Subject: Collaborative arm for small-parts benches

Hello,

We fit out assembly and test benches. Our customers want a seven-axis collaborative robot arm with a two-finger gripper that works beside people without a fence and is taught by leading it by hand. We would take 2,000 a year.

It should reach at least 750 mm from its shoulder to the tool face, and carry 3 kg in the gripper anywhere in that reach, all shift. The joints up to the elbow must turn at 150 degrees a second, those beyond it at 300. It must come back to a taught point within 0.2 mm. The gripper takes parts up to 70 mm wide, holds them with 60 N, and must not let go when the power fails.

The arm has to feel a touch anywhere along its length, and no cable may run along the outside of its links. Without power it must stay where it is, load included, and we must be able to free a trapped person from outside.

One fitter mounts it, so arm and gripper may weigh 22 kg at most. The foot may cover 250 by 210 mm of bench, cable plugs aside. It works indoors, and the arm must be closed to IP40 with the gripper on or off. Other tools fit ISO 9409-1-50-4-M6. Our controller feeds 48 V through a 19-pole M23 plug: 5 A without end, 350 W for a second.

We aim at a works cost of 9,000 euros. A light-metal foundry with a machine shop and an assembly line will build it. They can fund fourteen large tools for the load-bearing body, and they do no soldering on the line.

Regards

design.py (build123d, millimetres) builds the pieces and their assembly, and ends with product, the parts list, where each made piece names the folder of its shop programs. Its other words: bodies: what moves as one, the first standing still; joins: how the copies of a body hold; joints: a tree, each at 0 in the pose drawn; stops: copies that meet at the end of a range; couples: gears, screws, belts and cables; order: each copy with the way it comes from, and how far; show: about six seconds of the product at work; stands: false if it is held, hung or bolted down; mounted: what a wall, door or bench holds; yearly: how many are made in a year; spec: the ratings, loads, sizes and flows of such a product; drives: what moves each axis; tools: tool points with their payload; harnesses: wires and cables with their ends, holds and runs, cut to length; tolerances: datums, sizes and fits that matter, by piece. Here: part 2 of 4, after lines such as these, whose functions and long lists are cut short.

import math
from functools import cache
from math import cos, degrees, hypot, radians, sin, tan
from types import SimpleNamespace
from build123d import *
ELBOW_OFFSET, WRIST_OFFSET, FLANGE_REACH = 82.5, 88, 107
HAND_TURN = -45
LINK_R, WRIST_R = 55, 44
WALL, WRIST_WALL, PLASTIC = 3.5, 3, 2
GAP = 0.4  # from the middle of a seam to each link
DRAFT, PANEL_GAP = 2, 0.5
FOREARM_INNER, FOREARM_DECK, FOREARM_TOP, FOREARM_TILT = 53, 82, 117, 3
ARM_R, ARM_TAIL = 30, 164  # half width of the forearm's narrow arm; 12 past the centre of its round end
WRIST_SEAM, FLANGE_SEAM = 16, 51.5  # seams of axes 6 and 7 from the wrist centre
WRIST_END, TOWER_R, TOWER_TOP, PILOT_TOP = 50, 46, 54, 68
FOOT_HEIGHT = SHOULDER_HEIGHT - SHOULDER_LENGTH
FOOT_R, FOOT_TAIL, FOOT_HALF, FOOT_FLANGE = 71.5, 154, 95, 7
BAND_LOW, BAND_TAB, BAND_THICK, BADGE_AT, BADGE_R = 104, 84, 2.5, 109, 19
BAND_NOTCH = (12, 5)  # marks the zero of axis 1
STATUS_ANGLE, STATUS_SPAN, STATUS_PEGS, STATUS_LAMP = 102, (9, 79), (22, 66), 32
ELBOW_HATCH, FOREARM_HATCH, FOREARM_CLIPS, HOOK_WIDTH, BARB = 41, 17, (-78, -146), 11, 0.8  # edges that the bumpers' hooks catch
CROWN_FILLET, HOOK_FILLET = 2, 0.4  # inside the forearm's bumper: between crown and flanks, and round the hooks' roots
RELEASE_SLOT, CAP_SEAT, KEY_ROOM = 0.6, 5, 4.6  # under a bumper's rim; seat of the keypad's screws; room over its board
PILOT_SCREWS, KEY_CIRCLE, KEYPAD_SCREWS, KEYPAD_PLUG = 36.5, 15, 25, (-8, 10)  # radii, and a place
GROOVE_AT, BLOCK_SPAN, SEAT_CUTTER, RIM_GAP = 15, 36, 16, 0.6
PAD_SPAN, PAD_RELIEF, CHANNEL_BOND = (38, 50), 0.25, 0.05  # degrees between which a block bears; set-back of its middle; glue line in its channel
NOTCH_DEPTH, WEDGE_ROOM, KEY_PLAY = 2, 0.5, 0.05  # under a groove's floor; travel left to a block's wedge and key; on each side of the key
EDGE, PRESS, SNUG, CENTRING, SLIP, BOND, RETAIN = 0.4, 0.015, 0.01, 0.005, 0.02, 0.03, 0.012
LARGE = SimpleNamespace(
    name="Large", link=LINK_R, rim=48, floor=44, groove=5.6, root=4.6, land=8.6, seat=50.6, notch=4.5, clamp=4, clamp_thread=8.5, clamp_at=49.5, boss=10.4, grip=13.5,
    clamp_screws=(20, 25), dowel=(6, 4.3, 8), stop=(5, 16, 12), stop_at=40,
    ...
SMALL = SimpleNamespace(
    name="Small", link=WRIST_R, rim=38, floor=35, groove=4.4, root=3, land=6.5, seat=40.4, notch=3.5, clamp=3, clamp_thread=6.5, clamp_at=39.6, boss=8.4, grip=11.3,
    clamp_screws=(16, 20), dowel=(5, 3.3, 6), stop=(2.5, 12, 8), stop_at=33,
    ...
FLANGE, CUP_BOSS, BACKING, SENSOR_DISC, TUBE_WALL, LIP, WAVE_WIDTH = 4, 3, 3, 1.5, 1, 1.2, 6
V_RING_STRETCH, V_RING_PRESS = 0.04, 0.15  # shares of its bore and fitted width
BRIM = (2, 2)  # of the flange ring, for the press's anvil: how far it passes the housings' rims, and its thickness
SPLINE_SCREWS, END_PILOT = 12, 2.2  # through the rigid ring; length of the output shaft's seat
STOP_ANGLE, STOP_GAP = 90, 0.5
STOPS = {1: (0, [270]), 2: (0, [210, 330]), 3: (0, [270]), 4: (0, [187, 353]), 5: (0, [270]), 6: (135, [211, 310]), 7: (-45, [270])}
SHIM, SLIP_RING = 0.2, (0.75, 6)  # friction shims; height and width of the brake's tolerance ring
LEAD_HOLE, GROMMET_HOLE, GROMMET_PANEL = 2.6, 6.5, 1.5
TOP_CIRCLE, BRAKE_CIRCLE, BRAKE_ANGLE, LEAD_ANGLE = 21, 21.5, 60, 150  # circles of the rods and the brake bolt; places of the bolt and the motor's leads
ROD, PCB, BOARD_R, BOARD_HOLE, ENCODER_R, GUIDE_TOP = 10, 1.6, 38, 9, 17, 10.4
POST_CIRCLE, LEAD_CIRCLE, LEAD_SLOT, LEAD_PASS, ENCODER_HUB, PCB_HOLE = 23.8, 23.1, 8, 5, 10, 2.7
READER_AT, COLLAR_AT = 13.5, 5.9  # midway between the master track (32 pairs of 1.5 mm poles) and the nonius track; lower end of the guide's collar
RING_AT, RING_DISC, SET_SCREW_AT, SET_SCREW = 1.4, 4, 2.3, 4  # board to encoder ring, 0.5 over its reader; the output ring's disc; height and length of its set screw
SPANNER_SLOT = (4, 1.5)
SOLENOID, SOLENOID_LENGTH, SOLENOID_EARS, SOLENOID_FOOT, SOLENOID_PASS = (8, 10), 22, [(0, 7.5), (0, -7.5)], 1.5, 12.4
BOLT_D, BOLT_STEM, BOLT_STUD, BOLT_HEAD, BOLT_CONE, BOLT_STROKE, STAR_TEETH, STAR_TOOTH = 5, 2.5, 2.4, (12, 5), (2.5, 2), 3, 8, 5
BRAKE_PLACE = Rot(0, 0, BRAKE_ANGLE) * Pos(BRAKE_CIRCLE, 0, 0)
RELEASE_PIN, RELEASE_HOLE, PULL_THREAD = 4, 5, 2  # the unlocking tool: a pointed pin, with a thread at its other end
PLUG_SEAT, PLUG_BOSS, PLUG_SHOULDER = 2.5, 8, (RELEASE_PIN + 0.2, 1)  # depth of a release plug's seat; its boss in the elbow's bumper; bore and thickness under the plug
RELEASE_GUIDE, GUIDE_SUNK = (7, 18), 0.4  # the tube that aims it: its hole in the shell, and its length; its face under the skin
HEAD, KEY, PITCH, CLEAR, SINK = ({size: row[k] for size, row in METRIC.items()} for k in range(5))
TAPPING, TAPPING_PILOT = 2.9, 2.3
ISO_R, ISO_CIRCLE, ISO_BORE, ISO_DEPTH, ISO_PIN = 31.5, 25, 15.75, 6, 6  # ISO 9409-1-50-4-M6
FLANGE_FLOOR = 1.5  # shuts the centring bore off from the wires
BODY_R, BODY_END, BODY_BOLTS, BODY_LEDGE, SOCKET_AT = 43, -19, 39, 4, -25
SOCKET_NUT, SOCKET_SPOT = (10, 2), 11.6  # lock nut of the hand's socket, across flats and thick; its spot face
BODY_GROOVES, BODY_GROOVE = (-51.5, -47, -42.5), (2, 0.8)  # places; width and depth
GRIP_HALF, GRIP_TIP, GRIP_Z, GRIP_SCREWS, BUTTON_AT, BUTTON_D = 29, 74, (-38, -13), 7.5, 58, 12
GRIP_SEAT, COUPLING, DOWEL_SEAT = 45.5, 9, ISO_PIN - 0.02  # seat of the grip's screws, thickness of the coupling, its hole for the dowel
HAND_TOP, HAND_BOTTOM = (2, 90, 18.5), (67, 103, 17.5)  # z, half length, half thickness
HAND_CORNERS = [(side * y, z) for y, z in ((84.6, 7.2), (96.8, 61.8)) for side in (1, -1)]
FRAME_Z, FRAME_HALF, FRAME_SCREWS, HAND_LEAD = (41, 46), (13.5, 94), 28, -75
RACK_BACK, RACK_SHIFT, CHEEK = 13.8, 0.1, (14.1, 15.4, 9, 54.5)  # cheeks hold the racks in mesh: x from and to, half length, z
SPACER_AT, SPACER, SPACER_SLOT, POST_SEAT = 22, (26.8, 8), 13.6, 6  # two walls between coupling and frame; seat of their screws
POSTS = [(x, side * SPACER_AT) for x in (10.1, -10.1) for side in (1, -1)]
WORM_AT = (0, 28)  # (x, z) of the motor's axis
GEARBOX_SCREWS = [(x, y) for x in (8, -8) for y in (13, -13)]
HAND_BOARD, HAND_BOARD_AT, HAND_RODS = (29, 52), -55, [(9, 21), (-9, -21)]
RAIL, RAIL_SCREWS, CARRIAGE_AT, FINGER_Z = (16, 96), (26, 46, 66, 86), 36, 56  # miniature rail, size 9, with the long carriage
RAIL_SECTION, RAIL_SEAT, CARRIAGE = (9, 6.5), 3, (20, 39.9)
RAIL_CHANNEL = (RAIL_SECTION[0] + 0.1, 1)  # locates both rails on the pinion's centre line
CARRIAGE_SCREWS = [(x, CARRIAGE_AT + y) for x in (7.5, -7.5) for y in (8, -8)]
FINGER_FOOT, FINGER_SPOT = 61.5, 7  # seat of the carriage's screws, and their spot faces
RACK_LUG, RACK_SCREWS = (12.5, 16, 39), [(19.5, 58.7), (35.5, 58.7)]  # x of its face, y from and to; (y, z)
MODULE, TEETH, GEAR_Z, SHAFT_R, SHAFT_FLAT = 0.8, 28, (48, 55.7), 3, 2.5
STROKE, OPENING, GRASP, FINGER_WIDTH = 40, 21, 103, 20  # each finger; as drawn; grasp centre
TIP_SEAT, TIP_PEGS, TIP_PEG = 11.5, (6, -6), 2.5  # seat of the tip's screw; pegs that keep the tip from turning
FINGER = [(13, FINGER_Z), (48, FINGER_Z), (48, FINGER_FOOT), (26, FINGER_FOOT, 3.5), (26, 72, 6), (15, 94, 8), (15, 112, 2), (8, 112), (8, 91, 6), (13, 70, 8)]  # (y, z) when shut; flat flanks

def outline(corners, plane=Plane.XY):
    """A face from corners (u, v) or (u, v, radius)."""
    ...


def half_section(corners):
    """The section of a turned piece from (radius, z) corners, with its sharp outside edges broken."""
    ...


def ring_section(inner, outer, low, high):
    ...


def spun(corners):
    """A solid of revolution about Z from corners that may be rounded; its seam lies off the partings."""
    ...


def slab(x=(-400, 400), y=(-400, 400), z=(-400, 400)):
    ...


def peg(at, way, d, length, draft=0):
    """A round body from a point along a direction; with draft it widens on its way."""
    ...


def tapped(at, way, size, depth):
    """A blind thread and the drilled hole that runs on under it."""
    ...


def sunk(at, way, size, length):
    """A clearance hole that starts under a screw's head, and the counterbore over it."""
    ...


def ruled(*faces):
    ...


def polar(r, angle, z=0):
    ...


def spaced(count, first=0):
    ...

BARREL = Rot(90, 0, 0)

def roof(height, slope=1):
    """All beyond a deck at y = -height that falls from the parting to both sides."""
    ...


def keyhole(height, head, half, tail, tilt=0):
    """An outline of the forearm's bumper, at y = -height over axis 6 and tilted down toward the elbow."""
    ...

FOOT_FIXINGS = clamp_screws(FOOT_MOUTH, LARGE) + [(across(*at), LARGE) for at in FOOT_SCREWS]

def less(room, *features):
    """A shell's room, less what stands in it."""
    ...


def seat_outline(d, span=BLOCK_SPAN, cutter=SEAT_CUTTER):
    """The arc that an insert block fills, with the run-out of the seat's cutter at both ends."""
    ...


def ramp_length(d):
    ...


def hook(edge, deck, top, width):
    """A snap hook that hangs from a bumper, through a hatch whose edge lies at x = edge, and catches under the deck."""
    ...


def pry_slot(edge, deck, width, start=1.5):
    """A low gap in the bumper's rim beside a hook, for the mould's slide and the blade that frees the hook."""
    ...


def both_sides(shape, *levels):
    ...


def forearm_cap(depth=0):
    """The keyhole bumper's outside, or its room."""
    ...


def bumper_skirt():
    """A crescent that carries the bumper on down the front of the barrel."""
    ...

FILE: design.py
def make_forearm_bumper():
    room = forearm_cap(PLASTIC)
    with BuildPart() as bumper:
        add(forearm_cap() & roof(FOREARM_DECK))
        add(room.fillet(CROWN_FILLET, room.faces().sort_by(Axis.Y)[0].edges()), mode=Mode.SUBTRACT)
        add(bumper_skirt())
        for z in FOREARM_CLIPS:
            catch = hook(FOREARM_HATCH, (FOREARM_DECK, FOREARM_DECK - WRIST_WALL), FOREARM_TOP - 1.8 + z * tan(radians(FOREARM_TILT)), HOOK_WIDTH)
            add(both_sides(catch, z))
            fillet(bumper.edges(Select.NEW), HOOK_FILLET)
        add(both_sides(pry_slot(FOREARM_HATCH, FOREARM_DECK, HOOK_WIDTH), *FOREARM_CLIPS), mode=Mode.SUBTRACT)
        add(ruled(panel_outline(-0.8, PANEL_GAP), panel_outline(1, PANEL_GAP + 0.15)), mode=Mode.SUBTRACT)
    return bumper.part


def panel_outline(height, more=0):
    return keyhole(FOREARM_TOP + height, 30.5 + more, 15.5 + more, ARM_TAIL - 15, FOREARM_TILT)


PANEL_FACE = Pos(0, -FOREARM_TOP - 1.2, 0) * Rot(FOREARM_TILT, 0, 0) * BARREL


def light_outline(height, more=0):
    return outline([(-14.3 - more, -70 + more, 1), (-14.3 - more, -152 - more, 1), (-3 + more, -142 - more, 2), (-3 + more, -80 + more, 2)], Plane.XY.offset(height))


def make_forearm_panel():
    with BuildPart() as panel:
        add(PANEL_FACE.inverse() * ruled(panel_outline(-0.8), panel_outline(0.5, -0.03), panel_outline(1.2, -0.7)))
        add(ruled(light_outline(-0.8, 0.1), light_outline(1, 0.2)), mode=Mode.SUBTRACT)
    return panel.part


def make_forearm_inset():
    with BuildPart() as inset:
        add(ruled(light_outline(-0.8, 0.1 - PANEL_GAP), light_outline(0.6, -0.1 - PANEL_GAP)))
    return inset.part


def band_shell(inner, outer):
    return spun([(LINK_R + inner, 60), (LINK_R + outer, 60), (LINK_R + outer, 150), (LINK_R + inner, 150)]).rotate(Axis.Z, 140)


def make_base_band(front):
    """Half the band round the foot's neck. The front one has a tab for the badge, and openings over the clamp screws."""
    def edge(x, less):
        tab = [(31, BAND_LOW + less, 6), (18, BAND_TAB + less, 6)] * front
        top, (width, depth) = FOOT_HEIGHT - GAP - less, BAND_NOTCH
        notch = [(-width / 2, top), (0, top - depth, 1), (width / 2, top)] * front
        return outline([(70, top), (70, BAND_LOW + less), *tab, *[(-y, z, r) for y, z, r in tab[::-1]], (-70, BAND_LOW + less), (-70, top), *notch], Plane.YZ.offset(x))

    with BuildPart() as band:
        add(band_shell(0.1, BAND_THICK) & ruled(edge(PANEL_GAP * front, 0), edge(60, 0.8)))
        if front:
            add(band_shell(BAND_THICK - 0.8, 6) & peg((40, 0, BADGE_AT), (1, 0, 0), 2 * BADGE_R - 0.4, 25, DRAFT), mode=Mode.SUBTRACT)
            add([place * peg((0, 0, 8), (0, 0, 1), SINK[d.clamp] - 0.8, 40, 3.2) for place, d in FOOT_FIXINGS[:2]], mode=Mode.SUBTRACT)
    return band.part


def make_badge():
    with BuildPart() as badge:
        add(band_shell(BAND_THICK - 0.75, BAND_THICK + 0.6) & peg((60, 0, BADGE_AT), (-1, 0, 0), 2 * BADGE_R - 0.5, 20, DRAFT))
    return badge.part


def make_status_window():
    """A smoked strip on the foot's flank; its lower peg is a light pipe, whose slanted end lies over the board's lamp."""
    low, high = STATUS_SPAN
    skin = lambda z, out: (FOOT_R - 0.05 * z + out, z)
    with BuildPart() as window:
        add(spun([skin(low, 0.08), skin(low + 0.5, 2), skin(high - 0.5, 2), skin(high, 0.08)]))
        add(Solid.extrude(outline([(65, -6.3), (76, -5.4), (76, 5.4), (65, 6.3)]), (0, 0, 90)), mode=Mode.INTERSECT)
        add([peg((skin(z, -4)[0], 0, z), (1, 0, 0), 3.7, 5, 1) for z in STATUS_PEGS[1:]])
        pipe = peg((STATUS_LAMP - 1, 0, STATUS_PEGS[0]), (1, 0, 0), 3.1, skin(STATUS_PEGS[0], 2)[0] - STATUS_LAMP, 0.55)
        add(pipe.split(Plane((STATUS_LAMP, 0, STATUS_PEGS[0]), z_dir=(1, 0, -1))))
    return window.part


KEY_PLACES = [(0, 0), *(polar(KEY_CIRCLE, angle)[:2] for angle in spaced(4, 45))]
KEYPAD_R, KEYPAD_HOLES = KEYPAD_SCREWS + 4, [polar(KEYPAD_SCREWS, angle)[:2] for angle in spaced(3, 60)]
PILOT_HEIGHT = PILOT_TOP - TOWER_TOP
KEYPAD_AT = PILOT_HEIGHT - PLASTIC - KEY_ROOM  # the keypad board's upper face


def pilot_cap(depth=0):
    r = TOWER_R - 1.5 - depth
    return spun([(0, -depth), (r, -depth), (r - 0.8, PILOT_HEIGHT - depth, 12 - depth), (0, PILOT_HEIGHT - depth)])


def pilot_pockets(more=0):
    return [peg(polar(PILOT_SCREWS, angle, CAP_SEAT - more), (0, 0, 1), SINK[3] + more, 20, 1) for angle in spaced(3)]


def make_keypad_cap():
    """Carries the keypad on top of the wrist"""
    posts = [peg(polar(PILOT_SCREWS, angle), (0, 0, 1), 9, 20, 1) for angle in spaced(3)] + [peg(polar(KEYPAD_SCREWS, angle, KEYPAD_AT), (0, 0, 1), 5, 8, 1) for angle in spaced(3, 60)]
    with BuildPart() as cap:
        add(pilot_cap())
        add(less(pilot_cap(PLASTIC), *posts), mode=Mode.SUBTRACT)
        add(pilot_pockets() + [peg(polar(KEYPAD_SCREWS, angle, PILOT_HEIGHT - 1.1), (0, 0, -1), 1.7, 7, 0.5) for angle in spaced(3, 60)], mode=Mode.SUBTRACT)
        with PolarLocations(PILOT_SCREWS, 3):
            Hole(CLEAR[3] / 2)
        with Locations(*KEY_PLACES):
            Hole(5.7)
    return cap.part


def make_keymat():
    """Five keys on one membrane, each with a nub 0.3 over its switch, and a rim that the board holds against the cap"""
    with BuildPart() as mat:
        revolve(outline([(0, KEY_ROOM - 1.2), (20.6, KEY_ROOM - 1.2), (20.8, 0), (22.2, 0), (22.1, KEY_ROOM), (0, KEY_ROOM)], Plane.XZ), Axis.Z)
        add([peg((*at, KEY_ROOM + 3.2), (0, 0, -1), 10.5, 3.5, 3) for at in KEY_PLACES])
        add([peg((*at, 2.8), (0, 0, 1), 3, 1, 5) for at in KEY_PLACES])
    return mat.part


def grip_body(depth=0):
    """The guiding grip, which stands out from the flange along +Y."""
    def station(y, narrower):
        x, low, high, r = GRIP_HALF - depth - narrower, GRIP_Z[0] + depth + narrower / 2, GRIP_Z[1] - depth - narrower / 2, 9 - depth
        return outline([(x, low, r), (x, high, r), (-x, high, r), (-x, low, r)], Plane.XZ.offset(-y))

    body = ruled(station(25 - depth, 0), station(GRIP_TIP - depth, 1.4))
    return body.fillet(6 - depth, body.edges().group_by(Axis.Y)[-1])


def grip_pockets(more=0):
    return [peg((side * GRIP_SCREWS, GRIP_SEAT - more, SOCKET_AT), (0, 1, 0), SINK[3] + more, 32, 0.5) for side in (1, -1)]


BUTTON_PLACES = [Pos(side * (GRIP_HALF - 0.95), BUTTON_AT, sum(GRIP_Z) / 2) * Rot(0, 0, side * 1.6) * Rot(0, 90 * side, 0) for side in (1, -1)]


def button_holes(more=0.1, inward=4):
    return [peg(place.position - (side * inward, 0, 0), (side, 0, 0), BUTTON_D + more, 50) for place, side in zip(BUTTON_PLACES, (1, -1))]


def make_grip():
    with BuildPart() as grip:
        add(grip_body())
        add(less(grip_body(PLASTIC), *[peg((side * GRIP_SCREWS, BODY_R - 3, SOCKET_AT), (0, 1, 0), 8.6, 33, 0.5) for side in (1, -1)]), mode=Mode.SUBTRACT)
        Cylinder(BODY_R, 100, mode=Mode.SUBTRACT)
        add(grip_pockets() + [peg((side * GRIP_SCREWS, BODY_R - 3, SOCKET_AT), (0, 1, 0), CLEAR[3], 7) for side in (1, -1)], mode=Mode.SUBTRACT)
        add(button_holes(), mode=Mode.SUBTRACT)
    return grip.part


# ---- Drives: output, gear, motor and electronics modules on one axis, in two sizes
for d in (LARGE, SMALL):
    d.top, d.near = GROOVE_AT + d.land, GROOVE_AT - d.land  # outer faces of a groove's rims
    d.main_low = d.main_top - d.main[2]
    d.shaft_top = d.cup_floor - 1
    d.disc, d.gauge = d.shaft_end - SENSOR_DISC - 2 * SHIM, d.shaft_end + FLANGE + (12 if d is LARGE else 1.5)
    d.cover_top = d.cover_at + d.upper[2] + 1.5
    d.board = d.cover_top + ROD
    d.motor_bore, d.rotor_seat, d.star_seat = d.tube + 0.5, d.lower[0] / 2 + 0.5, d.upper[0] / 2 + 1
    d.wave_seat, d.encoder_seat = d.lower[0] / 2 - 1, d.upper[0] / 2 - 0.3
    d.cover_bolts, d.cover_r = d.stator + d.screw / 2 + 1.4, d.stator + d.screw + 2.8
    d.star, d.star_bore = (d.stack[1], d.cover_at - 1), d.star_seat + SLIP_RING[0]
    d.ring_low = 0.3 - d.near  # the flange ring bears on the bearing, and stays clear of the housing's face
    d.collar = d.ring_low + d.stop[2] + STOP_GAP
    d.stop_low = d.ring_low + d.ring + STOP_GAP
    d.spline_thread = d.spline[1] - d.spline[2] + d.spline_screw[1] + 0.8
    d.sleeve, d.flat, d.notch_at = d.seal[0] / 2 - 1.5, d.floor - 0.6, d.floor - NOTCH_DEPTH
MOTOR_FLANGE, COVER_SPIGOT, COVER_RIM, MOTOR_SCREWS = 3, 1.5, 3, 4


def grooved(d, z):
    """Two rims and the wedge-shaped groove between them, upward."""
    return [(d.rim, z - d.land), (d.rim, z - d.groove), (d.floor, z - d.root), (d.floor, z + d.root), (d.rim, z + d.groove), (d.rim, z + d.land)]


def notches(d):
    """Through both rims and into the groove's floor, for the insert blocks' keys."""
    return [Rot(0, 0, angle) * slab((d.notch_at, d.rim + 1), (-d.notch, d.notch)) for angle in spaced(2)]


def bolt_circle(d, radius):
    return PolarLocations(radius, d.bolts, 180 / d.bolts)


def make_insert_block(d, shell, ramped=False, stock=0, flank_stock=0):
    """Is bonded into a shell's channel (a ramped one is only clamped there) and wedges into a drive's groove; its key enters the notch. Faces, flanks and ramp are ground.

    Only its ends bear, so that two blocks press at four places a quarter turn apart. Their friction alone carries 99 N m on a large drive, 38 on a small one.
    """
    slope, half = (d.groove - d.root) / (d.rim - d.floor), shell.groove - CHANNEL_BOND * (not ramped)
    land, face, horn = d.root + slope, half + stock, shell.rim + 0.3 if shell is d else d.rim + 4
    wedge = [(d.floor - 4, land - 0.3), (d.floor + 0.7, land - 0.3), (d.floor + 1, land + flank_stock)]
    wedge += [(d.rim + (face - flank_stock - d.groove) / slope, face)] if shell is d else [(d.rim - flank_stock / slope, d.groove), (d.rim + 1, d.groove), (d.rim + 1 + (face - d.groove) / 0.6, face)]
    upper = wedge + [(shell.seat - 0.6 - stock, face), (shell.seat - 0.3, half - 0.3), (shell.seat + 1, half - 0.3)]
    edge = shell.groove - ramp_length(shell) + 9 * stock  # as sintered, the ramp ends in a land
    lower = wedge + [(shell.rim + RIM_GAP + 2 * stock, face), (shell.seat - 2.5 * stock, edge), (shell.seat + 1, edge)] if ramped else upper
    relief = [(d.floor, land - PAD_RELIEF), (d.floor + 1, land - PAD_RELIEF), (d.rim, d.groove - PAD_RELIEF), (d.rim + 0.6, d.groove + 0.3), (d.floor, d.groove + 0.3)]
    bore = d.floor + WEDGE_ROOM
    with BuildPart() as block:
        with BuildSketch():
            add(seat_outline(shell))
            SlotArc(Edge.make_three_point_arc(*(polar((horn + bore) / 2, way * PAD_SPAN[1]) for way in (-1, 0, 1))), horn - bore)
            fillet([corner for corner in vertices() if abs(hypot(corner.X, corner.Y) - horn) < 0.01 and abs(corner.Y) < polar(horn, PAD_SPAN[1] - 1)[1]], 1)
            Circle(bore, mode=Mode.SUBTRACT)
            with Locations((d.notch_at + WEDGE_ROOM, 0)):
                RectangleRounded(NOTCH_DEPTH + 1, 2 * (d.notch - KEY_PLAY), 0.4, align=(Align.MIN, Align.CENTER))
            if shell is not d:
                with Locations(*[polar(44, angle) for angle in (-33, -17, 17, 33)]):
                    Circle(2.5, mode=Mode.SUBTRACT)
        extrude(amount=shell.groove + 1, both=True)
        add(spun(upper + [(r, -z) for r, z in lower[::-1]]).rotate(Axis.Z, 140), mode=Mode.INTERSECT)
        for way in (1, -1):
            revolve(outline([(r, way * z) for r, z in relief], Plane.XZ.rotated((0, 0, -PAD_SPAN[0]))), Axis.Z, 2 * PAD_SPAN[0], mode=Mode.SUBTRACT)
    return block.part


def make_gear_housing(d):
    seat, (spline, spline_low, _), seal = d.main[0] / 2, d.spline, d.seal[1] / 2
    thread, relief, journal = seat - 0.5, seat - 0.6 - 0.7 * d.pitch, seat - d.main_play
    outside = [(thread, d.nose), (thread, d.main_low - 1.7), (relief, d.main_low - 1.7), (relief, d.main_low + 0.5), (journal, d.main_low + 0.5), (journal, d.main_top)]
    outside += [(seat + 2.5, d.main_top), (d.waist, -4)] if d is LARGE else [(d.waist, d.main_top)]
    collar = [(d.waist, d.collar - 2), (d.waist + 2, d.collar)]
    outside += collar + [(d.floor + 1, d.collar), (d.floor + 1, d.near)] * (d is SMALL) + grooved(d, GROOVE_AT)
    inside = [(d.spigot, d.top), (d.spigot, GROOVE_AT - 2), (spline + CENTRING, GROOVE_AT - 2), (spline + CENTRING, spline_low), (d.cup + 0.7, spline_low), (d.cup + 0.7, d.nose + d.seal[2] + 2),
              (seal - 2.5, d.nose + d.seal[2] + 2), (seal - 2.5, d.nose + d.seal[2]), (seal, d.nose + d.seal[2]), (seal, d.nose)]
    with BuildPart() as housing:
        revolve(half_section(outside + inside), Axis.Z)
        add(notches(d), mode=Mode.SUBTRACT)
        add([tapped(polar(d.motor_bolts, angle, d.top), (0, 0, -1), d.screw, 6) for angle in spaced(MOTOR_SCREWS, 45)], mode=Mode.SUBTRACT)
        add([tapped(polar(d.spline_bolts, angle, spline_low), (0, 0, -1), d.spline_screw[0], d.spline_thread) for angle in spaced(SPLINE_SCREWS)], mode=Mode.SUBTRACT)
        add(peg(polar(d.stop_at, STOP_ANGLE, d.stop_low), (0, 0, 1), d.stop[0] - 2 * SNUG, d.stop[1]), mode=Mode.SUBTRACT)
    return housing.part


def make_threaded_ring(d):
    """Clamps the main bearing's inner ring against its shoulder; the small one is tightened to 25 N m (3.8 kN)."""
    with BuildPart() as ring:
        revolve(ring_section(d.main[0] / 2 - 0.5, d.nut, d.nose, d.main_low), Axis.Z)
        with Locations((0, 0, d.nose)):
            Box(2 * d.nut + 2, SPANNER_SLOT[0], 2 * SPANNER_SLOT[1], mode=Mode.SUBTRACT)  # for the pin spanner
    return ring.part


def make_flange_ring(d):
    """Clamps the main bearing and carries the stop pins. It is of steel and tight in the output housing, whose seat it keeps round to 0.01 under the link's clamp.

    Its brim stands out past the gear housing. A tubular anvil, slipped over the motor, bears on it while the output housing is pressed on (4 kN), so the rollers take no force.
    """
    seat, face, back = d.main[1] / 2 + SNUG, d.ring_low, d.ring_low + d.ring
    body, brim, under = d.floor + 0.5, d.rim + BRIM[0], back - BRIM[1]
    stop_holes = sorted({angle for n, (_, angles) in STOPS.items() if AXES[n][0] is d for angle in angles})
    with BuildPart() as ring:
        revolve(half_section([(seat - 2, d.main_top), (seat, d.main_top), (seat, face), (body, face), (body, under), (brim, under), (brim, back), (seat - 2, back)]), Axis.Z)
        with bolt_circle(d, d.ring_bolts):
            Hole(d.screw / 2)
        with Locations(*[polar(d.stop_at, angle) for angle in stop_holes]):
            Hole(d.stop[0] / 2 - SNUG)
    return ring.part


def make_output_housing(d):
    seat, room, end = d.main[1] / 2, d.nut + 1.2, d.disc - d.end
    tip, cone_end = d.sleeve + 4.5, d.shaft_end + (3 if d is LARGE else -1)
    outside = [(tip, end), (tip, cone_end), (seat - 0.2, d.nose - 2.5), (seat - 0.2, -d.top), *grooved(d, -GROOVE_AT)]
    inside = [(seat, -d.near), (seat, d.main_low), (room, d.main_low), (room, d.nose - 1), (d.sleeve + 2, d.shaft_end + 3), (d.sleeve + 2, d.shaft_end + END_PILOT),
              (d.sleeve + CENTRING, d.shaft_end + END_PILOT), (d.sleeve + CENTRING, d.disc), (d.tube + 2, d.disc), (d.tube + 2, end)]
    with BuildPart() as housing:
        revolve(half_section(outside + inside), Axis.Z)
        add(notches(d), mode=Mode.SUBTRACT)
        add(slab(y=(-d.flat, d.flat)), mode=Mode.INTERSECT)  # flats, past which a shell's screw bosses slide
        with bolt_circle(d, d.ring_bolts):
            Hole(CLEAR[d.screw] / 2)
        with bolt_circle(d, d.end_bolts):
            Hole(CLEAR[d.hub_screw] / 2)
        with Locations((d.end_bolts, 0)):
            Hole(LEAD_HOLE / 2)
    return housing.part


def make_output_shaft(d):
    """Carries the torque from the cup to the output housing; its thin web takes the strain gauges."""
    bore, low, high = d.tube + 0.5, d.shaft_end + FLANGE, d.shaft_top - FLANGE
    with BuildPart() as shaft:
        revolve(half_section([(bore, d.shaft_end), (d.sleeve, d.shaft_end), (d.sleeve, low), (d.web + 0.6, low), (d.web, low + 0.6), (d.web, high - 0.6), (d.web + 0.6, high),
                              (d.hub, high), (d.hub, d.shaft_top - SHIM), (bore + 1, d.shaft_top - SHIM), (bore + 1, d.shaft_top + 2), (bore, d.shaft_top + 2)]), Axis.Z)
        with Locations((0, 0, d.shaft_top)), bolt_circle(d, d.hub_bolts):
            Hole(d.hub_screw / 2, FLANGE)
        with Locations((0, 0, d.shaft_end)):
            with bolt_circle(d, d.end_bolts):
                Hole(d.hub_screw / 2, FLANGE)
            with Locations((d.end_bolts, 0)):
                Hole(LEAD_HOLE / 2, FLANGE)
    return shaft.part


def make_backing_ring(d):
    """Clamps the cup's floor. Its neck carries the V-ring that keeps the grease out of the motor shaft."""
    bore, neck, low, top = d.tube + 0.5, d.v_ring[0] / 2, d.shaft_top + CUP_BOSS, d.spline[2] - WAVE_WIDTH - 0.5
    with BuildPart() as ring:
        revolve(half_section([(bore, low), (d.hub, low), (d.hub, low + BACKING), (neck, low + BACKING), (neck, top), (bore, top)]), Axis.Z)
        with bolt_circle(d, d.hub_bolts):
            Hole(CLEAR[d.hub_screw] / 2)
    return ring.part


def make_sealing_sleeve(d):
    """The seal's track. It stands on the shaft's lower flange and clears the upper one, so that all torque passes the gauges."""
    low, seat, top, track = d.shaft_end + END_PILOT + 0.2, d.shaft_end + FLANGE, d.shaft_top - 1, d.seal[0] / 2
    with BuildPart() as sleeve:
        revolve(half_section([(d.sleeve + BOND, low), (track, low), (track, top), (d.hub + 0.1, top), (d.hub + 0.1, top - 2), (d.sleeve - 1, top - 2),
                              (d.sleeve - 1, seat), (d.sleeve + BOND, seat)]), Axis.Z)
    return sleeve.part


def make_sensor_flange(d):
    low = d.disc - 3.5
    with BuildPart() as flange:
        revolve(half_section([(GROMMET_HOLE / 2, low), (d.tube + 1.5, low), (d.tube + 1.5, d.disc + SHIM), (d.sleeve - SLIP, d.disc + SHIM), (d.sleeve - SLIP, d.shaft_end - SHIM),
                              (d.tube + BOND, d.shaft_end - SHIM), (d.tube + BOND, low + GROMMET_PANEL), (GROMMET_HOLE / 2, low + GROMMET_PANEL)]), Axis.Z)
        with Locations((0, 0, d.disc)):
            with bolt_circle(d, d.end_bolts):
                Hole(CLEAR[d.hub_screw] / 2)
            with Locations((d.end_bolts, 0)):
                Hole(LEAD_HOLE / 2)
    return flange.part


def make_sensor_tube(d):
    """Brings the output's angle back to the board, and keeps the wires off the motor shaft. It is bonded into its flange on a mandrel."""
    with BuildPart() as tube:
        revolve(ring_section(d.tube - TUBE_WALL, d.tube, d.disc - 2, d.board + PCB + 7), Axis.Z)
    return tube.part


def make_motor_housing(d):
    wall, top, seat, floor, low = d.stator + 2.2, d.cover_at + COVER_SPIGOT, d.lower[1] / 2 + RETAIN, d.stack[0] - 4.5, d.lower_at - LIP
    outside = [(d.cup, low), (d.cup, GROOVE_AT - 1.5), (d.spigot - CENTRING, GROOVE_AT - 1.5), (d.spigot - CENTRING, d.top), (d.motor_bolts + 2.6, d.top),
               (d.motor_bolts + 2.6, d.top + MOTOR_FLANGE)]
    outside += [(wall, d.top + MOTOR_FLANGE), (wall, top - 12), (d.cover_r, top - 9)] if d is LARGE else [(d.cover_r, d.top + MOTOR_FLANGE)]
    inside = [(d.cover_r, top), (d.stator + BOND, top), (d.stator + BOND, d.stack[0]), (d.stator - 1.2, d.stack[0]), (d.stator - 1.2, floor), (seat, floor),
              (seat, d.lower_at), (seat - 1.3, d.lower_at), (seat - 1.3, low)]
    with BuildPart() as housing:
        revolve(half_section(outside + inside), Axis.Z)
        with Locations((0, 0, d.top)), PolarLocations(d.motor_bolts, MOTOR_SCREWS, 45):
            Hole(CLEAR[d.screw] / 2, MOTOR_FLANGE)
        add([tapped(polar(d.cover_bolts, angle, top), (0, 0, -1), d.screw, 6) for angle in spaced(MOTOR_SCREWS)], mode=Mode.SUBTRACT)
    return housing.part


def make_motor_cover(d):
    seat, face, boss = d.upper[1] / 2 + RETAIN, d.cover_at + COVER_SPIGOT, TOP_CIRCLE + 4
    end = d.cover_at + d.upper[2] + 0.3  # the bearing finds its own height before the compound sets
    with BuildPart() as cover:
        revolve(half_section([(seat, d.cover_at), (d.stator, d.cover_at), (d.stator, face), (d.cover_r, face), (d.cover_r, face + COVER_RIM), (boss, face + COVER_RIM),
                              (boss, d.cover_top), (seat - 1.3, d.cover_top), (seat - 1.3, end), (seat, end)]), Axis.Z)
        with PolarLocations(d.cover_bolts, MOTOR_SCREWS):
            Hole(CLEAR[d.screw] / 2)
        with PolarLocations(TOP_CIRCLE, 3):
            Hole(1.25)
        with Locations(BRAKE_PLACE):
            Hole(BOLT_D / 2)  # guides the bolt down to the star
            with Locations(*SOLENOID_EARS):
                Hole(1)
        with BuildSketch(Plane.XY.offset(d.cover_at)):  # passage for the stator's terminal post
            with Locations(polar(LEAD_CIRCLE + 15, LEAD_ANGLE)):
                SlotCenterToCenter(30, LEAD_SLOT, rotation=LEAD_ANGLE)
        extrude(amount=10, mode=Mode.SUBTRACT)
    return cover.part


def make_motor_shaft(d):
    steps = [(d.wave_seat + PRESS, d.spline[2] - WAVE_WIDTH), (d.lower[0] / 2, d.spline[2]), (d.lower[0] / 2 + 1.4, d.lower_at + d.lower[2]), (d.rotor_seat - BOND, d.stack[0]),
             (d.star_seat, d.star[0]), (d.upper[0] / 2, d.cover_at), (d.encoder_seat - RETAIN, d.board - RING_AT - 5), (d.motor_bore, d.board - RING_AT)]
    corners = [corner for (r, z), (_, end) in zip(steps, steps[1:] + steps[:1]) for corner in ((r, z), (r, end))]
    with BuildPart() as shaft:
        revolve(half_section(corners), Axis.Z)
    return shaft.part


def make_brake_star(d, stock=0):
    """The bolt drops between its teeth; it sits on a tolerance ring, which slips just under the gear's peak torque."""
    low, high = d.star
    with BuildPart() as star:
        with BuildSketch(Plane.XY.offset(high)):
            Circle(BRAKE_CIRCLE - 4.5)
            with PolarLocations(BRAKE_CIRCLE - 2, STAR_TEETH, BRAKE_ANGLE + 180 / STAR_TEETH):
                Rectangle(12, STAR_TOOTH)
            Circle(BRAKE_CIRCLE + 1, mode=Mode.INTERSECT)
            fillet(vertices(), 1)
        extrude(amount=-2.5)
        with BuildSketch(Plane.XY.offset(low)):
            Circle(d.star_bore + 3)
        extrude(amount=high - low)
        Hole(d.star_bore - stock)
        chamfer(star.edges().group_by(Axis.Z)[0].sort_by(SortBy.RADIUS)[0], EDGE + stock)
    return star.part


def make_guide(stock=0):
    """Stands over the board and holds the wires' grommet; its slot lets it come off the wires.

    Its collar is bored after moulding and is the plain bearing of the output encoder's hub, on which it centres before its screws are tightened.
    """
    under = GUIDE_TOP - GROMMET_PANEL
    with BuildPart() as guide:
        with BuildSketch(Plane.XY.offset(GUIDE_TOP)):
            Circle(14)
            with PolarLocations(TOP_CIRCLE / 2, 3):
                SlotCenterToCenter(TOP_CIRCLE, 7.4)
            Circle(GROMMET_HOLE / 2, mode=Mode.SUBTRACT)
        extrude(amount=-GROMMET_PANEL)
        bore = [(ENCODER_HUB - 1.3 * stock, under), (ENCODER_HUB - stock, COLLAR_AT + EDGE + stock), (ENCODER_HUB + EDGE, COLLAR_AT)]
        revolve(outline([*bore, (ENCODER_HUB + 1.6, COLLAR_AT), (ENCODER_HUB + 1.7, under)], Plane.XZ), Axis.Z)
        add([peg(polar(TOP_CIRCLE, angle), (0, 0, 1), 6, GUIDE_TOP - 1, 1) for angle in spaced(3)])
        add([peg(polar(TOP_CIRCLE, angle, GUIDE_TOP), (0, 0, -1), CLEAR[2.5], GUIDE_TOP, 0.6) for angle in spaced(3)], mode=Mode.SUBTRACT)
        add(Solid.extrude(outline([(-2.1, 5), (2.1, 5), (1.9, GUIDE_TOP + 1), (-1.9, GUIDE_TOP + 1)], Plane.YZ), (-15, 0, 0)), mode=Mode.SUBTRACT)
    return guide.part


def make_joint_board():
    with BuildPart() as board:
        with BuildSketch():
            Circle(BOARD_R)
            Circle(BOARD_HOLE, mode=Mode.SUBTRACT)
            with Locations(BRAKE_PLACE):
                Circle(SOLENOID_PASS / 2, mode=Mode.SUBTRACT)
            with Locations(polar(LEAD_CIRCLE, LEAD_ANGLE)):
                Circle(LEAD_PASS / 2, mode=Mode.SUBTRACT)
        extrude(amount=PCB)
        with PolarLocations(TOP_CIRCLE, 3):
            Hole(PCB_HOLE / 2)
    return board.part


def make_plain_board(size, holes):
    with BuildPart() as board:
        with BuildSketch():
            Rectangle(*size) if isinstance(size, tuple) else Circle(size)
        extrude(amount=PCB)
        with Locations(*holes):
            Hole(PCB_HOLE / 2)
    return board.part


# ---- Bought parts of the drives
def make_round(corners):
    with BuildPart() as part:
        revolve(outline(corners, Plane.XZ), Axis.Z)
    return part.part


def make_ring(inner, outer, low, high):
    with BuildPart() as ring:
        revolve(ring_section(inner, outer, low, high), Axis.Z)
    return ring.part


def make_bearing_ring(sizes, outer):
    """One ring of a bearing; the outer carries the rolling elements and seals, a little below the faces."""
    bore, outside, width = sizes[0] / 2, sizes[1] / 2, sizes[2]
    race, rim, c = bore + 0.32 * (outside - bore), outside - 0.32 * (outside - bore), 0.3
    if outer:
        return make_round([(race + 0.03, c), (rim, c), (rim, 0), (outside - c, 0), (outside, c), (outside, width - c), (outside - c, width), (rim, width), (rim, width - c), (race + 0.03, width - c)])
    return make_round([(bore + c, 0), (race, 0), (race, width), (bore + c, width), (bore, width - c), (bore, c)])


def make_circular_spline(d):
    """Centred in its housing's bore and screwed to its shoulder, which holds 180 or 55 N m by friction. The gear set is drawn round and without its teeth"""
    with BuildPart() as ring:
        revolve(ring_section(d.cup + 0.1, *d.spline), Axis.Z)
        with PolarLocations(d.spline_bolts, SPLINE_SCREWS):
            Hole(CLEAR[d.spline_screw[0]] / 2)
    return ring.part

def make_dowel(size, length):
    r, c = size / 2, size / 10
    return make_round([(0, 0), (r - c, 0), (r, c), (r, length - c), (r - c, length), (0, length)])


def make_dowel_sleeve(d):
    outside, bore, length = d.dowel
    return make_ring(bore / 2, outside / 2, -length / 2, length / 2)


def make_v_ring(d):
    """It is stretched over the neck, and its lip is bent back by the wave generator's face."""
    (neck, outside, width), face = d.v_ring, d.spline[2] - WAVE_WIDTH
    r, out, low, body, lip = neck / 2 * (1 - V_RING_STRETCH), outside / 2, face - width, face - 0.4 * width, face + V_RING_PRESS * width
    return make_round([(r, low), (out, low), (out, body), (r + 1.5, body), (out, face - 0.6), (out, lip), (out - 1, lip), (r, body + 0.2)])


def make_rotor(d):
    return make_ring(d.rotor_seat, d.air_gap - 0.5, *d.stack)


def make_seal(d):
    lip, case, low, high = d.seal[0] / 2, d.seal[1] / 2, d.nose, d.nose + d.seal[2]
    return make_round([(lip + 0.6, low), (case, low), (case, high - 0.4), (case - 0.3, high), (case - 1.2, high), (case - 1.2, low + 1.4), (lip + 1.4, low + 1.4), (lip + 1.2, high - 0.4), (lip + 0.4, high - 0.4), (lip, high - 1.2)])


def make_flexspline(d):
    (_, low, high), top, wall = d.spline, d.shaft_top + CUP_BOSS, 0.6
    with BuildPart() as cup:
        revolve(outline([(d.tube + 1.5 + CENTRING, d.shaft_top), (d.hub, d.shaft_top), (d.hub, d.cup_floor), (d.cup - 1.5, d.cup_floor), (d.cup - 0.3, d.cup_floor + 1.2), (d.cup - 0.3, low), (d.cup, low),
                         (d.cup, high), (d.cup - 0.9, high), (d.cup - 0.9, d.cup_floor + 1.5), (d.cup - 1.8, d.cup_floor + wall), (d.hub, d.cup_floor + wall), (d.hub, top), (d.tube + 1.5 + CENTRING, top)], Plane.XZ), Axis.Z)
        chamfer(cup.edges().group_by(Axis.Z)[0].filter_by(GeomType.CIRCLE).sort_by(SortBy.RADIUS)[0], 0.3)
        with bolt_circle(d, d.hub_bolts):
            Hole(CLEAR[d.hub_screw] / 2)
    return cup.part


def make_wave_generator(d):
    r, high = d.cup - 1.05, d.spline[2]
    race = [(r - 1.2, high), (r - 1.2, high - 1), (r - 4, high - 1), (r - 4, high)]
    return make_round([(d.wave_seat, high - WAVE_WIDTH), (r, high - WAVE_WIDTH), (r, high), *race, (d.wave_seat + 0.3, high), (d.wave_seat, high - 0.3)])


def make_stator(d):
    (low, high), coil = d.stack, d.stator - 2.2
    with BuildPart() as stator:
        revolve(half_section([(d.air_gap + 0.6, low - 3.2), (coil, low - 3.2), (coil, low), (d.stator, low), (d.stator, high), (coil, high), (coil, high + 3.2),
                              (d.air_gap + 0.6, high + 3.2), (d.air_gap, high), (d.air_gap, low)]), Axis.Z)
        with BuildSketch(Plane.XY.offset(high)):  # terminal post, from which the three leads leave
            with PolarLocations(POST_CIRCLE, 1, LEAD_ANGLE):
                Rectangle(1.8, 6)
        extrude(amount=d.cover_top - high)
    return stator.part


def make_encoder_ring(bore, hub, length, disc=2.5):
    """The magnet track lies on z = 0, and the hub rises from it."""
    return make_round([(bore, 0), (ENCODER_R, 0), (ENCODER_R, disc), (hub, disc), (hub, length), (bore + 0.3, length), (bore, length - 0.3)])


def make_output_ring(d):
    """Tells at power-up in which of the motor's turns the joint stands; the motor's ring gives the fine angle. Its air gap is set on a feeler gauge."""
    with BuildPart() as ring:
        add(make_encoder_ring(d.tube + SLIP, ENCODER_HUB - SLIP, 7, RING_DISC))
        add(peg((0, 0, SET_SCREW_AT), (0, 1, 0), 2, ENCODER_R + 1), mode=Mode.SUBTRACT)  # the set screw lies sunk in the disc, under the journal
    return ring.part


def make_shim(d, at_cup):
    """A diamond-coated foil in a bolted flange, which then carries three times the rated torque by friction."""
    with BuildPart() as shim:
        with BuildSketch(Plane.XY.offset((d.shaft_top if at_cup else d.shaft_end) - SHIM)):
            Circle((d.hub if at_cup else d.sleeve) - 0.1)
            Circle(d.tube + 1.6, mode=Mode.SUBTRACT)
            with bolt_circle(d, d.hub_bolts if at_cup else d.end_bolts):
                Circle(CLEAR[d.hub_screw] / 2, mode=Mode.SUBTRACT)
            if not at_cup:
                with Locations((d.end_bolts, 0)):
                    Circle(LEAD_HOLE / 2, mode=Mode.SUBTRACT)
        extrude(amount=SHIM)
    return shim.part


def make_tolerance_ring(d):
    """A wave-formed spring strip, drawn as the room that it fills when squeezed"""
    low, high = d.star[0] + 0.5, d.star[0] + 0.5 + SLIP_RING[1]
    return make_round([(d.star_seat, low), (d.star_seat + 0.3, low), (d.star_bore, low + 1), (d.star_bore, high - 1), (d.star_seat + 0.3, high), (d.star_seat, high)])


def make_solenoid():
    """An open-frame solenoid on two ears; its spring lies in the plunger's room."""
    stem, nose = BOLT_STEM / 2 + 0.03, BOLT_D / 2 + 0.03
    with BuildPart() as solenoid:
        with BuildSketch():
            RectangleRounded(*SOLENOID, 1.5)
        extrude(amount=SOLENOID_LENGTH)
        with BuildSketch():
            SlotCenterToCenter(math.dist(*SOLENOID_EARS), 5, rotation=90)
        extrude(amount=SOLENOID_FOOT)
        with Locations(*SOLENOID_EARS):
            Hole(CLEAR[2] / 2)
        bore = [(0, 0), (nose, 0), (nose, BOLT_STROKE + 0.5), (stem, BOLT_STROKE + 0.5), (stem, 10 - BOLT_STROKE), (2.03, 10 - BOLT_STROKE), (2.03, 20), (stem, 20), (stem, SOLENOID_LENGTH), (0, SOLENOID_LENGTH)]
        revolve(outline(bore, Plane.XZ), Axis.Z, mode=Mode.SUBTRACT)
    return solenoid.part


BOLT_SHOULDER = SOLENOID_LENGTH + RELEASE_PIN


def make_brake_bolt(d):
    """Drawn lifted, with the power on; without it the spring drops it 3 mm, between the star's teeth."""
    tip, r, stem, stud, top = d.cover_at - d.cover_top - 0.4, BOLT_D / 2 - SLIP, BOLT_STEM / 2, PULL_THREAD / 2, BOLT_SHOULDER + BOLT_STUD
    return make_round([(0, tip), (r - 0.3, tip), (r, tip + 0.3), (r, BOLT_STROKE), (stem, BOLT_STROKE), (stem, 10), (2, 10), (2, 20), (stem, 20), (stem, BOLT_SHOULDER),
                       (stud, BOLT_SHOULDER), (stud, top), (0, top)])


def release_cone_section(bore):
    (size, height), (wide, rise) = BOLT_HEAD, BOLT_CONE
    return [(bore / 2, 0), (size / 2 - wide, 0), (size / 2, rise), (size / 2, height - EDGE), (size / 2 - EDGE, height), (bore / 2, height)]


def make_release_cone():
    """The brake bolt's head, screwed on by hand after the encoder rings. With the bolt down, its cone spans 1 mm to each side of the unlocking pin's point"""
    return make_round(release_cone_section(PULL_THREAD))


def make_release_plug():
    """Closes an unlocking hole; the pin goes through its slit skin."""
    r = RELEASE_HOLE / 2
    return make_round([(0, 0), (r, 0), (r, 0.3 - PLUG_SEAT), (r - 0.3, -PLUG_SEAT), (r - 0.5, -PLUG_SEAT), (r - 0.5, -0.5), (0, -0.5)])


def make_release_guide():
    """Is bonded into a shell and aims the unlocking pin; its mouth takes the plug"""
    (hole, length), mouth, bore = RELEASE_GUIDE, RELEASE_HOLE / 2, RELEASE_PIN / 2 + 0.05
    r = hole / 2 - BOND
    return make_round([(mouth, 0), (r, 0), (r, -PLUG_SEAT), (r - 0.3, -length), (bore, -length), (bore + 0.14, -3), (mouth, -PLUG_SEAT)])


def make_torque_gauge(d):
    """A foil with four strain gauges, wrapped round one side of the web, and the tab for its leads."""
    low = d.gauge
    with BuildPart() as gauge:
        revolve(outline([(d.web + 0.02, low), (d.web + 0.4, low), (d.web + 0.4, low + 5), (d.web + 0.02, low + 5)], Plane.XZ.rotated((0, 0, -70))), Axis.Z, 140)
        add(slab((d.web + 0.2, d.end_bolts + 1), (-1.3, 1.3), (low + 4, low + 5)))
    return gauge.part


def make_grommet(bore=4.2, hole=GROMMET_HOLE, panel=GROMMET_PANEL):
    r, lip = hole / 2, 1.2
    return make_round([(bore / 2, -lip), (r + 1, -lip), (r + 1, 0), (r, 0), (r, panel), (r + 1, panel), (r + 0.3, panel + lip), (bore / 2, panel + lip)])


def make_spacer_rod(stud):
    with BuildPart() as rod:
        with BuildSketch():
            RegularPolygon(2.25, 6, major_radius=False)
        extrude(amount=ROD)
        Cylinder(1.25, stud, align=(Align.CENTER, Align.CENTER, Align.MAX))
        with Locations((0, 0, ROD)):
            Hole(1.25, 6.5)
    return rod.part


def make_cap_screw(size, length):
    with BuildPart() as screw:
        add(make_round([(0, -length), (0.38 * size, -length), (size / 2, 0.12 * size - length), (size / 2, 0), (HEAD[size] / 2, 0), (HEAD[size] / 2, size), (0, size)]))
        with BuildSketch(Plane.XY.offset(size)):
            RegularPolygon(KEY[size] / 2, 6, major_radius=False)
        extrude(amount=-0.55 * size, mode=Mode.SUBTRACT)
    return screw.part


def make_set_screw(size, length):
    with BuildPart() as screw:
        add(make_round([(0, -length), (0.38 * size, -length), (size / 2, 0.12 * size - length), (size / 2, 0), (0, 0)]))
        with BuildSketch():
            RegularPolygon(0.225 * size, 6, major_radius=False)
        extrude(amount=-0.4 * size, mode=Mode.SUBTRACT)
    return screw.part


def make_tapping_screw(size, length):
    head = 0.95 * size
    with BuildPart() as screw:
        add(make_round([(0, -length), (0.1 * size, -length), (size / 2, 0.8 * size - length), (size / 2, 0), (head, 0), (head, 0.5 * size), (0.65 * head, 0.8 * size), (0, 0.8 * size)]))
        with Locations((0, 0, 0.8 * size)):
            Box(size, 0.25 * size, 0.8 * size, mode=Mode.SUBTRACT)
            Box(0.25 * size, size, 0.8 * size, mode=Mode.SUBTRACT)
    return screw.part


# ---- Flange and hand
SEAM_7 = FLANGE_SEAM - FLANGE_REACH
LEDGE_AT = SEAM_7 + SMALL.top
FLANGE_DISC = 7


def make_flange_body():
    """Link 7: slides over the rims of the last drive, and is held by that drive's ring bolts."""
    pilot, room, bore = SMALL.rim + SLIP, SMALL.floor + 0.3, SMALL.main[1] / 2
    half, floor, mouth = BODY_GROOVE[0] / 2, BODY_R - BODY_GROOVE[1], SMALL.rim + BRIM[0] + 0.4
    grooves = [corner for z in BODY_GROOVES for corner in ((BODY_R, z - half), (floor, z - half), (floor, z + half), (BODY_R, z + half))]
    with BuildPart() as body:
        revolve(half_section([(mouth, SEAM_7 + GAP), (BODY_R, SEAM_7 + GAP), *grooves, (BODY_R, BODY_END), (room, BODY_END), (room, LEDGE_AT + BODY_LEDGE), (bore, LEDGE_AT + BODY_LEDGE),
                              (bore, LEDGE_AT), (pilot, LEDGE_AT), (pilot, LEDGE_AT - 3), (mouth, LEDGE_AT - 6)]), Axis.Z)
        with bolt_circle(SMALL, SMALL.ring_bolts):
            Hole(CLEAR[SMALL.screw] / 2)
        add([tapped(polar(BODY_BOLTS, angle, BODY_END), (0, 0, -1), 3, 6) for angle in spaced(6)], mode=Mode.SUBTRACT)
        add([peg((x, 30, SOCKET_AT), (0, 1, 0), size, 15) for x, size in ((GRIP_SCREWS, 3), (-GRIP_SCREWS, 3), (0, 6))], mode=Mode.SUBTRACT)
        add([peg((0, -30, SOCKET_AT), (0, -1, 0), 8, 15), peg((0, 0.5 - BODY_R, SOCKET_AT), (0, -1, 0), SOCKET_SPOT, 2)], mode=Mode.SUBTRACT)  # M8 socket for the hand
    return body.part


def make_tool_flange():
    """ISO 9409-1-50-4-M6."""
    spigot, back, floor = SMALL.floor + 0.3 - SLIP, BODY_END + FLANGE_DISC, -ISO_DEPTH - FLANGE_FLOOR
    with BuildPart() as flange:
        revolve(half_section([(spigot - 1.5, BODY_END - 1.2), (spigot, BODY_END - 1.2), (spigot, BODY_END), (BODY_R, BODY_END), (BODY_R, back), (ISO_R, back), (ISO_R, 0), (ISO_BORE, 0),
                              (ISO_BORE, -ISO_DEPTH), (0, -ISO_DEPTH), (0, floor), (19.5, floor), (19.5, back - 2), (spigot - 1.5, back - 3.5)]), Axis.Z)
        add([sunk(polar(BODY_BOLTS, angle, BODY_END + 3.5), (0, 0, -1), 3, 4) for angle in spaced(6)], mode=Mode.SUBTRACT)
        add([tapped(polar(ISO_CIRCLE, angle), (0, 0, -1), 6, 9) for angle in spaced(4)], mode=Mode.SUBTRACT)
        with Locations(polar(ISO_CIRCLE, -HAND_TURN)):
            Hole(ISO_PIN / 2, 7)
    return flange.part


def make_hand_coupling():
    with BuildPart() as coupling:
        revolve(half_section([(8, -3), (ISO_BORE - 2 * SLIP, -3), (ISO_BORE - 2 * SLIP, 0), (ISO_R, 0), (ISO_R, COUPLING), (8, COUPLING)]), Axis.Z)
        add([sunk((side * ISO_CIRCLE, 0, 3), (0, 0, -1), 6, 4) for side in (1, -1)] + [sunk((*at, POST_SEAT), (0, 0, 1), 4, 6) for at in POSTS], mode=Mode.SUBTRACT)
        with Locations(polar(ISO_CIRCLE, -HAND_TURN)):
            Hole(DOWEL_SEAT / 2, 5)
    return coupling.part


def spacer_outline():
    half, slot, foot, arch = SPACER[0] / 2, SPACER_SLOT / 2, FRAME_Z[0], WORM_AT[1] - 9
    return outline([(-half, COUPLING), (half, COUPLING), (half, foot), (slot, foot), (slot, arch, 5), (-slot, arch, 5), (-slot, foot), (-half, foot)])


def make_hand_spacer():
    """A wall that carries axis 7's torque from the coupling to the frame in its own plane; it straddles the motor's neck, or its leads."""
    with BuildPart() as spacer:
        extrude(Plane.XZ * spacer_outline(), SPACER[1] / 2, both=True)
        with Locations(*[(x, 0) for x, _ in POSTS[::2]]):
            Hole(CLEAR[4] / 2)
    return spacer.part


def frame_outline():
    (x, y), (_, wide, half, _) = FRAME_HALF, CHEEK
    side = [(x, -y), (x, -half - 5, 6), (wide, -half - 1), (wide, half + 1), (x, half + 5, 6), (x, y)]
    return outline(side + [(-u, -v, *r) for u, v, *r in side])


def make_hand_frame():
    (top, low), x, (near, far, half, end) = FRAME_Z, FRAME_HALF[0], CHEEK
    with BuildPart() as frame:
        extrude(Pos(0, 0, top) * frame_outline(), low - top + RAIL_CHANNEL[1], dir=(0, 0, 1))
        add(slab(x=(-RAIL_CHANNEL[0] / 2, RAIL_CHANNEL[0] / 2), z=(low, end)), mode=Mode.SUBTRACT)
        add([slab(sorted((side * near, side * far)), (-half, half), (low, end)) for side in (1, -1)])
        Hole(5)
        with Locations(*POSTS):
            Hole(2)
        with Locations(*[(0, side * at) for side in (1, -1) for at in RAIL_SCREWS]):
            Hole(1.5)
        with Locations((0, HAND_BOARD_AT)), Locations(*[(x, -y) for x, y in HAND_RODS]):
            Hole(1.25)
        add([sunk((*at, low - 3), (0, 0, -1), 3, 3) for at in GEARBOX_SCREWS], mode=Mode.SUBTRACT)
        add([tapped((side * x, end * FRAME_SCREWS, (top + low) / 2), (-side, 0, 0), 2.5, 5.5) for side in (1, -1) for end in (1, -1)], mode=Mode.SUBTRACT)
    return frame.part


def hand_body(depth=0):
    """One half of the hand's housing, on +X: a flat case that widens toward the fingers, with a raised shoulder."""
    (top, short, thick), (low, long, thin) = HAND_TOP, HAND_BOTTOM

    def edge(x, less):
        return outline([(less - short, top + less, 9 - less), (short - less, top + less, 9 - less), (long - less, low - less, 7 - less), (less - long, low - less, 7 - less)], Plane.YZ.offset(x))

    def shoulder(x, less):
        return outline([(less - 79, top + 3 + depth + less / 4), (79 - less, top + 3 + depth + less / 4), (79 - less, 38 - less * 1.5), (less - 79, 38 - less * 1.5)], Plane.YZ.offset(x))

    flank = Plane((thick - depth, 0, top), z_dir=(low - top, 0, thick - thin))
    case = ruled(edge(-depth, depth), edge(22, depth + 0.7)).split(flank, Keep.BOTTOM)
    case = case.fillet(3.5 - depth, case.faces().sort_by(Axis.X)[-1].edges())
    return case.fuse(ruled(shoulder(thick - 4 - depth, depth / 2), shoulder(thick + 1.3 - depth, 6 + depth / 2)))


HAND_SIDE_SCREWS = [(end * FRAME_SCREWS, sum(FRAME_Z) / 2) for end in (1, -1)]
HAND_SEATS = (FRAME_HALF[0] + 1.8, 4)  # heights of the screws' heads over the parting: at the frame, at the corners
# Without power, a 3 mm hexagon key goes in here and turns the worm back
HAND_FLARE = math.atan2(HAND_BOTTOM[1] - HAND_TOP[1], HAND_BOTTOM[0] - HAND_TOP[0])
HAND_RELEASE = Pos(WORM_AT[0], HAND_TOP[1] + (WORM_AT[1] - HAND_TOP[0]) * tan(HAND_FLARE), WORM_AT[1]) * Rot(-90, 0, 0)


def hand_pockets(front, more=0):
    pockets = [peg((HAND_SEATS[0] - more, *at), (1, 0, 0), SINK[2.5] + more, 8, 1) for at in HAND_SIDE_SCREWS]
    return pockets + [peg((HAND_SEATS[1] - more, *at), (1, 0, 0), 4.6 + more, 20, 0.7) for at in HAND_CORNERS] * front


def hand_openings(front):
    """For the coupling, the fingers, the lead and the release."""
    half = STROKE + FINGER[4][0] - 0.35
    slot = outline([(-1, -half - 0.7), (FINGER_WIDTH / 2 + 1, -half), (FINGER_WIDTH / 2 + 1, half), (-1, half + 0.7)], Plane.XY.offset(HAND_BOTTOM[0] - 3))
    release = Rot(0, 0, 0 if front else 180) * HAND_RELEASE * peg((0, 0, 2), (0, 0, -1), RELEASE_GUIDE[0] + 0.1, 6)
    return [release, peg((0, 0, -5), (0, 0, 1), 2 * ISO_R + 0.6, COUPLING + 5.2), Solid.extrude(slot, (0, 0, 5)), peg((0, HAND_LEAD if front else -HAND_LEAD, 0), (0, 0, 1), 8, 5)]


def make_hand_shell(front):
    """Both halves are modelled on +X; the back one is turned round on the hand."""
    posts = [peg((0, *at), (1, 0, 0), 7 if front else 5.2, 22, 0.7) for at in HAND_CORNERS] + [peg((FRAME_HALF[0], *at), (1, 0, 0), 8, 6, 2) for at in HAND_SIDE_SCREWS]
    with BuildPart() as shell:
        add(hand_body())
        add(less(hand_body(PLASTIC), *posts), mode=Mode.SUBTRACT)
        add(hand_pockets(front) + hand_openings(front), mode=Mode.SUBTRACT)
        add([peg((10, *at), (1, 0, 0), CLEAR[2.5], 6) for at in HAND_SIDE_SCREWS], mode=Mode.SUBTRACT)
        add([peg((5, *at), (-1, 0, 0), 2.4, 6, 0.7) if front else peg((10, *at), (-1, 0, 0), 1.65, 11, 0.5) for at in HAND_CORNERS], mode=Mode.SUBTRACT)
    return shell.part


def make_finger():
    with BuildPart() as finger:
        extrude(outline(FINGER, Plane.YZ), FINGER_WIDTH / 2, both=True)
        with Locations((0, 0, FINGER_Z)), Locations(*CARRIAGE_SCREWS):
            Hole(CLEAR[3] / 2, 7)
        add([peg((*at, FINGER_FOOT), (0, 0, 1), FINGER_SPOT, 30) for at in CARRIAGE_SCREWS[1::2]], mode=Mode.SUBTRACT)
        add([tapped((FINGER_WIDTH / 2, *at), (-1, 0, 0), 2.5, 6.5) for at in RACK_SCREWS], mode=Mode.SUBTRACT)
        add([sunk((0, TIP_SEAT, GRASP), (0, -1, 0), 3, 5), *(peg((x, 7, GRASP), (0, 1, 0), TIP_PEG, 3.5) for x in TIP_PEGS)], mode=Mode.SUBTRACT)
    return finger.part


def make_finger_tip():
    face = lambda y, half: outline([(u * half, GRASP + v * half, 2) for u, v in ((1, 1), (-1, 1), (-1, -1), (1, -1))], Plane.XZ.offset(-y))
    with BuildPart() as tip:
        add(ruled(face(8, 9.6), face(0, 8.8)))
        add([peg((x, 10, GRASP), (0, -1, 0), TIP_PEG - 0.3, 2.5, 2) for x in TIP_PEGS])
        add(peg((0, 1.4, GRASP), (0, 1, 0), TAPPING_PILOT - 0.1, 7, 0.5), mode=Mode.SUBTRACT)
    return tip.part


PITCH_R, BACKLASH = MODULE * TEETH / 2, 0.08


def rack_holes():
    return [peg((FINGER_WIDTH / 2, *at), (1, 0, 0), CLEAR[2.5], 50) for at in RACK_SCREWS]


def make_rack():
    """Reaches from its finger past the pinion; in the finger's place when shut."""
    (top, low), pitch, slope = GEAR_Z, math.pi * MODULE, tan(radians(20)) * MODULE
    tip, root, back = PITCH_R + RACK_SHIFT - MODULE, PITCH_R + RACK_SHIFT + 1.25 * MODULE, RACK_BACK
    half = pitch / 4 + BACKLASH / 2
    teeth = [(x, k * pitch - OPENING + y) for k in range(-10, 14) for x, y in ((tip, -half - slope), (root, 1.25 * slope - half), (root, half - 1.25 * slope), (tip, half + slope))]
    start, (face, *span) = teeth[0][1] - 0.8, RACK_LUG
    with BuildPart() as rack:
        extrude(outline([(back, start), (tip, start), *teeth, (tip, span[1]), (back, span[1])], Plane.XY.offset(top)), low - top, dir=(0, 0, 1))
        add(slab((FINGER_WIDTH / 2, face), span, (top, FINGER_FOOT - 0.2)))  # its lug lies on the finger's flank and on the carriage's ground side, which sets the mesh
        add(rack_holes(), mode=Mode.SUBTRACT)
    return rack.part


def make_pinion():
    base, tip, root = PITCH_R * cos(radians(20)), PITCH_R + MODULE, PITCH_R - 1.25 * MODULE
    involute = lambda r: degrees(tan(math.acos(base / r)) - math.acos(base / r))
    half = lambda r: 90 / TEETH - degrees(BACKLASH / 2 / PITCH_R) + involute(PITCH_R) - involute(r)
    radii = [base + (tip - base) * share for share in (0, 0.1, 0.35, 0.65, 1)]
    with BuildPart() as pinion:
        with BuildSketch(Plane.XY.offset(GEAR_Z[0])):
            with BuildLine():
                for angle in spaced(TEETH):
                    up, down = ([polar(r, angle + side * half(r)) for r in radii] for side in (-1, 1))
                    Line(polar(root, angle - half(base)), up[0])
                    Spline(*up)
                    Line(up[-1], down[-1])
                    Spline(*down)
                    Polyline(down[0], polar(root, angle + half(base)), polar(root, angle + 360 / TEETH - half(base)))
            make_face()
            add(drive_flat(SLIP), mode=Mode.SUBTRACT)  # the flat drives it, and retaining compound keeps it on
        extrude(amount=GEAR_Z[1] - GEAR_Z[0])
    return pinion.part


def drive_flat(more=0):
    """The gear motor's 6 mm shaft, with its flat."""
    with BuildSketch() as shaft:
        Circle(SHAFT_R + more)
        split(bisect_by=Plane.YZ.offset(SHAFT_FLAT), keep=Keep.BOTTOM)
    return shaft.sketch


# ---- Bought parts of the hand, the grip and the foot
def make_gear_motor():
    """The worm drives a wheel 8 mm beside it; a spur stage under the face brings the drive back to the middle. The motor's shaft ends in a hexagon socket."""
    face, (x, z) = FRAME_Z[0], WORM_AT
    with BuildPart() as motor:
        with BuildSketch(Plane.XY.offset(face)):
            RectangleRounded(26, 35, 3)
        extrude(amount=-22)
        add([peg((0, 0, face), (0, 0, 1), 10, 3), peg((x, 17, z), (0, 1, 0), 10, 10), peg((x, 26.5, z), (0, 1, 0), 22, 48)])
        with BuildSketch(motor.faces().sort_by(Axis.Y)[-1]):
            RegularPolygon(1.5, 6, major_radius=False)
        extrude(amount=-4, mode=Mode.SUBTRACT)
        with Locations((0, 0, face)):
            Hole(SHAFT_R + 0.03, 9)
            with Locations(*GEARBOX_SCREWS):
                Hole(1.5, 8)
    return motor.part


def make_gear_motor_shaft():
    with BuildPart() as shaft:
        add(peg((0, 0, GEAR_Z[0]), (0, 0, -1), 2 * SHAFT_R, GEAR_Z[0] - FRAME_Z[0] + 8.9))
        extrude(Plane.XY.offset(GEAR_Z[0]) * drive_flat(), GEAR_Z[1] - GEAR_Z[0])
    return shaft.part


def make_rail():
    low, half, high = FRAME_Z[1], RAIL_SECTION[0] / 2, RAIL_SECTION[1]
    with BuildPart() as rail:
        add(slab((-half, half), RAIL, (low, low + high)))
        add([slab(sorted(((half - 0.8) * side, 6 * side)), z=(low + 3.7, low + 5.3)) for side in (1, -1)], mode=Mode.SUBTRACT)
        add([sunk((0, at, low + RAIL_SEAT), (0, 0, -1), 3, 4) for at in RAIL_SCREWS], mode=Mode.SUBTRACT)
    return rail.part


def make_carriage():
    """The current limit's 68 N at the pad tilts it with 3.6 N m; the motor's peak would do so with 7.7 N m."""
    low, half, high = FRAME_Z[1], RAIL_SECTION[0] / 2 + 0.03, RAIL_SECTION[1] + 0.05
    span = (CARRIAGE_AT - CARRIAGE[1] / 2, CARRIAGE_AT + CARRIAGE[1] / 2)
    with BuildPart() as carriage:
        add(slab((-CARRIAGE[0] / 2, CARRIAGE[0] / 2), span, (low + 2, FINGER_Z)))
        add(slab((-half, half), z=(low, low + high)), mode=Mode.SUBTRACT)
        add([slab(sorted(((half - 0.8) * side, 6 * side)), span, (low + 3.73, low + 5.27)) for side in (1, -1)])
        with Locations((0, 0, FINGER_Z)), Locations(*CARRIAGE_SCREWS):
            Hole(1.5, 3)
    return carriage.part
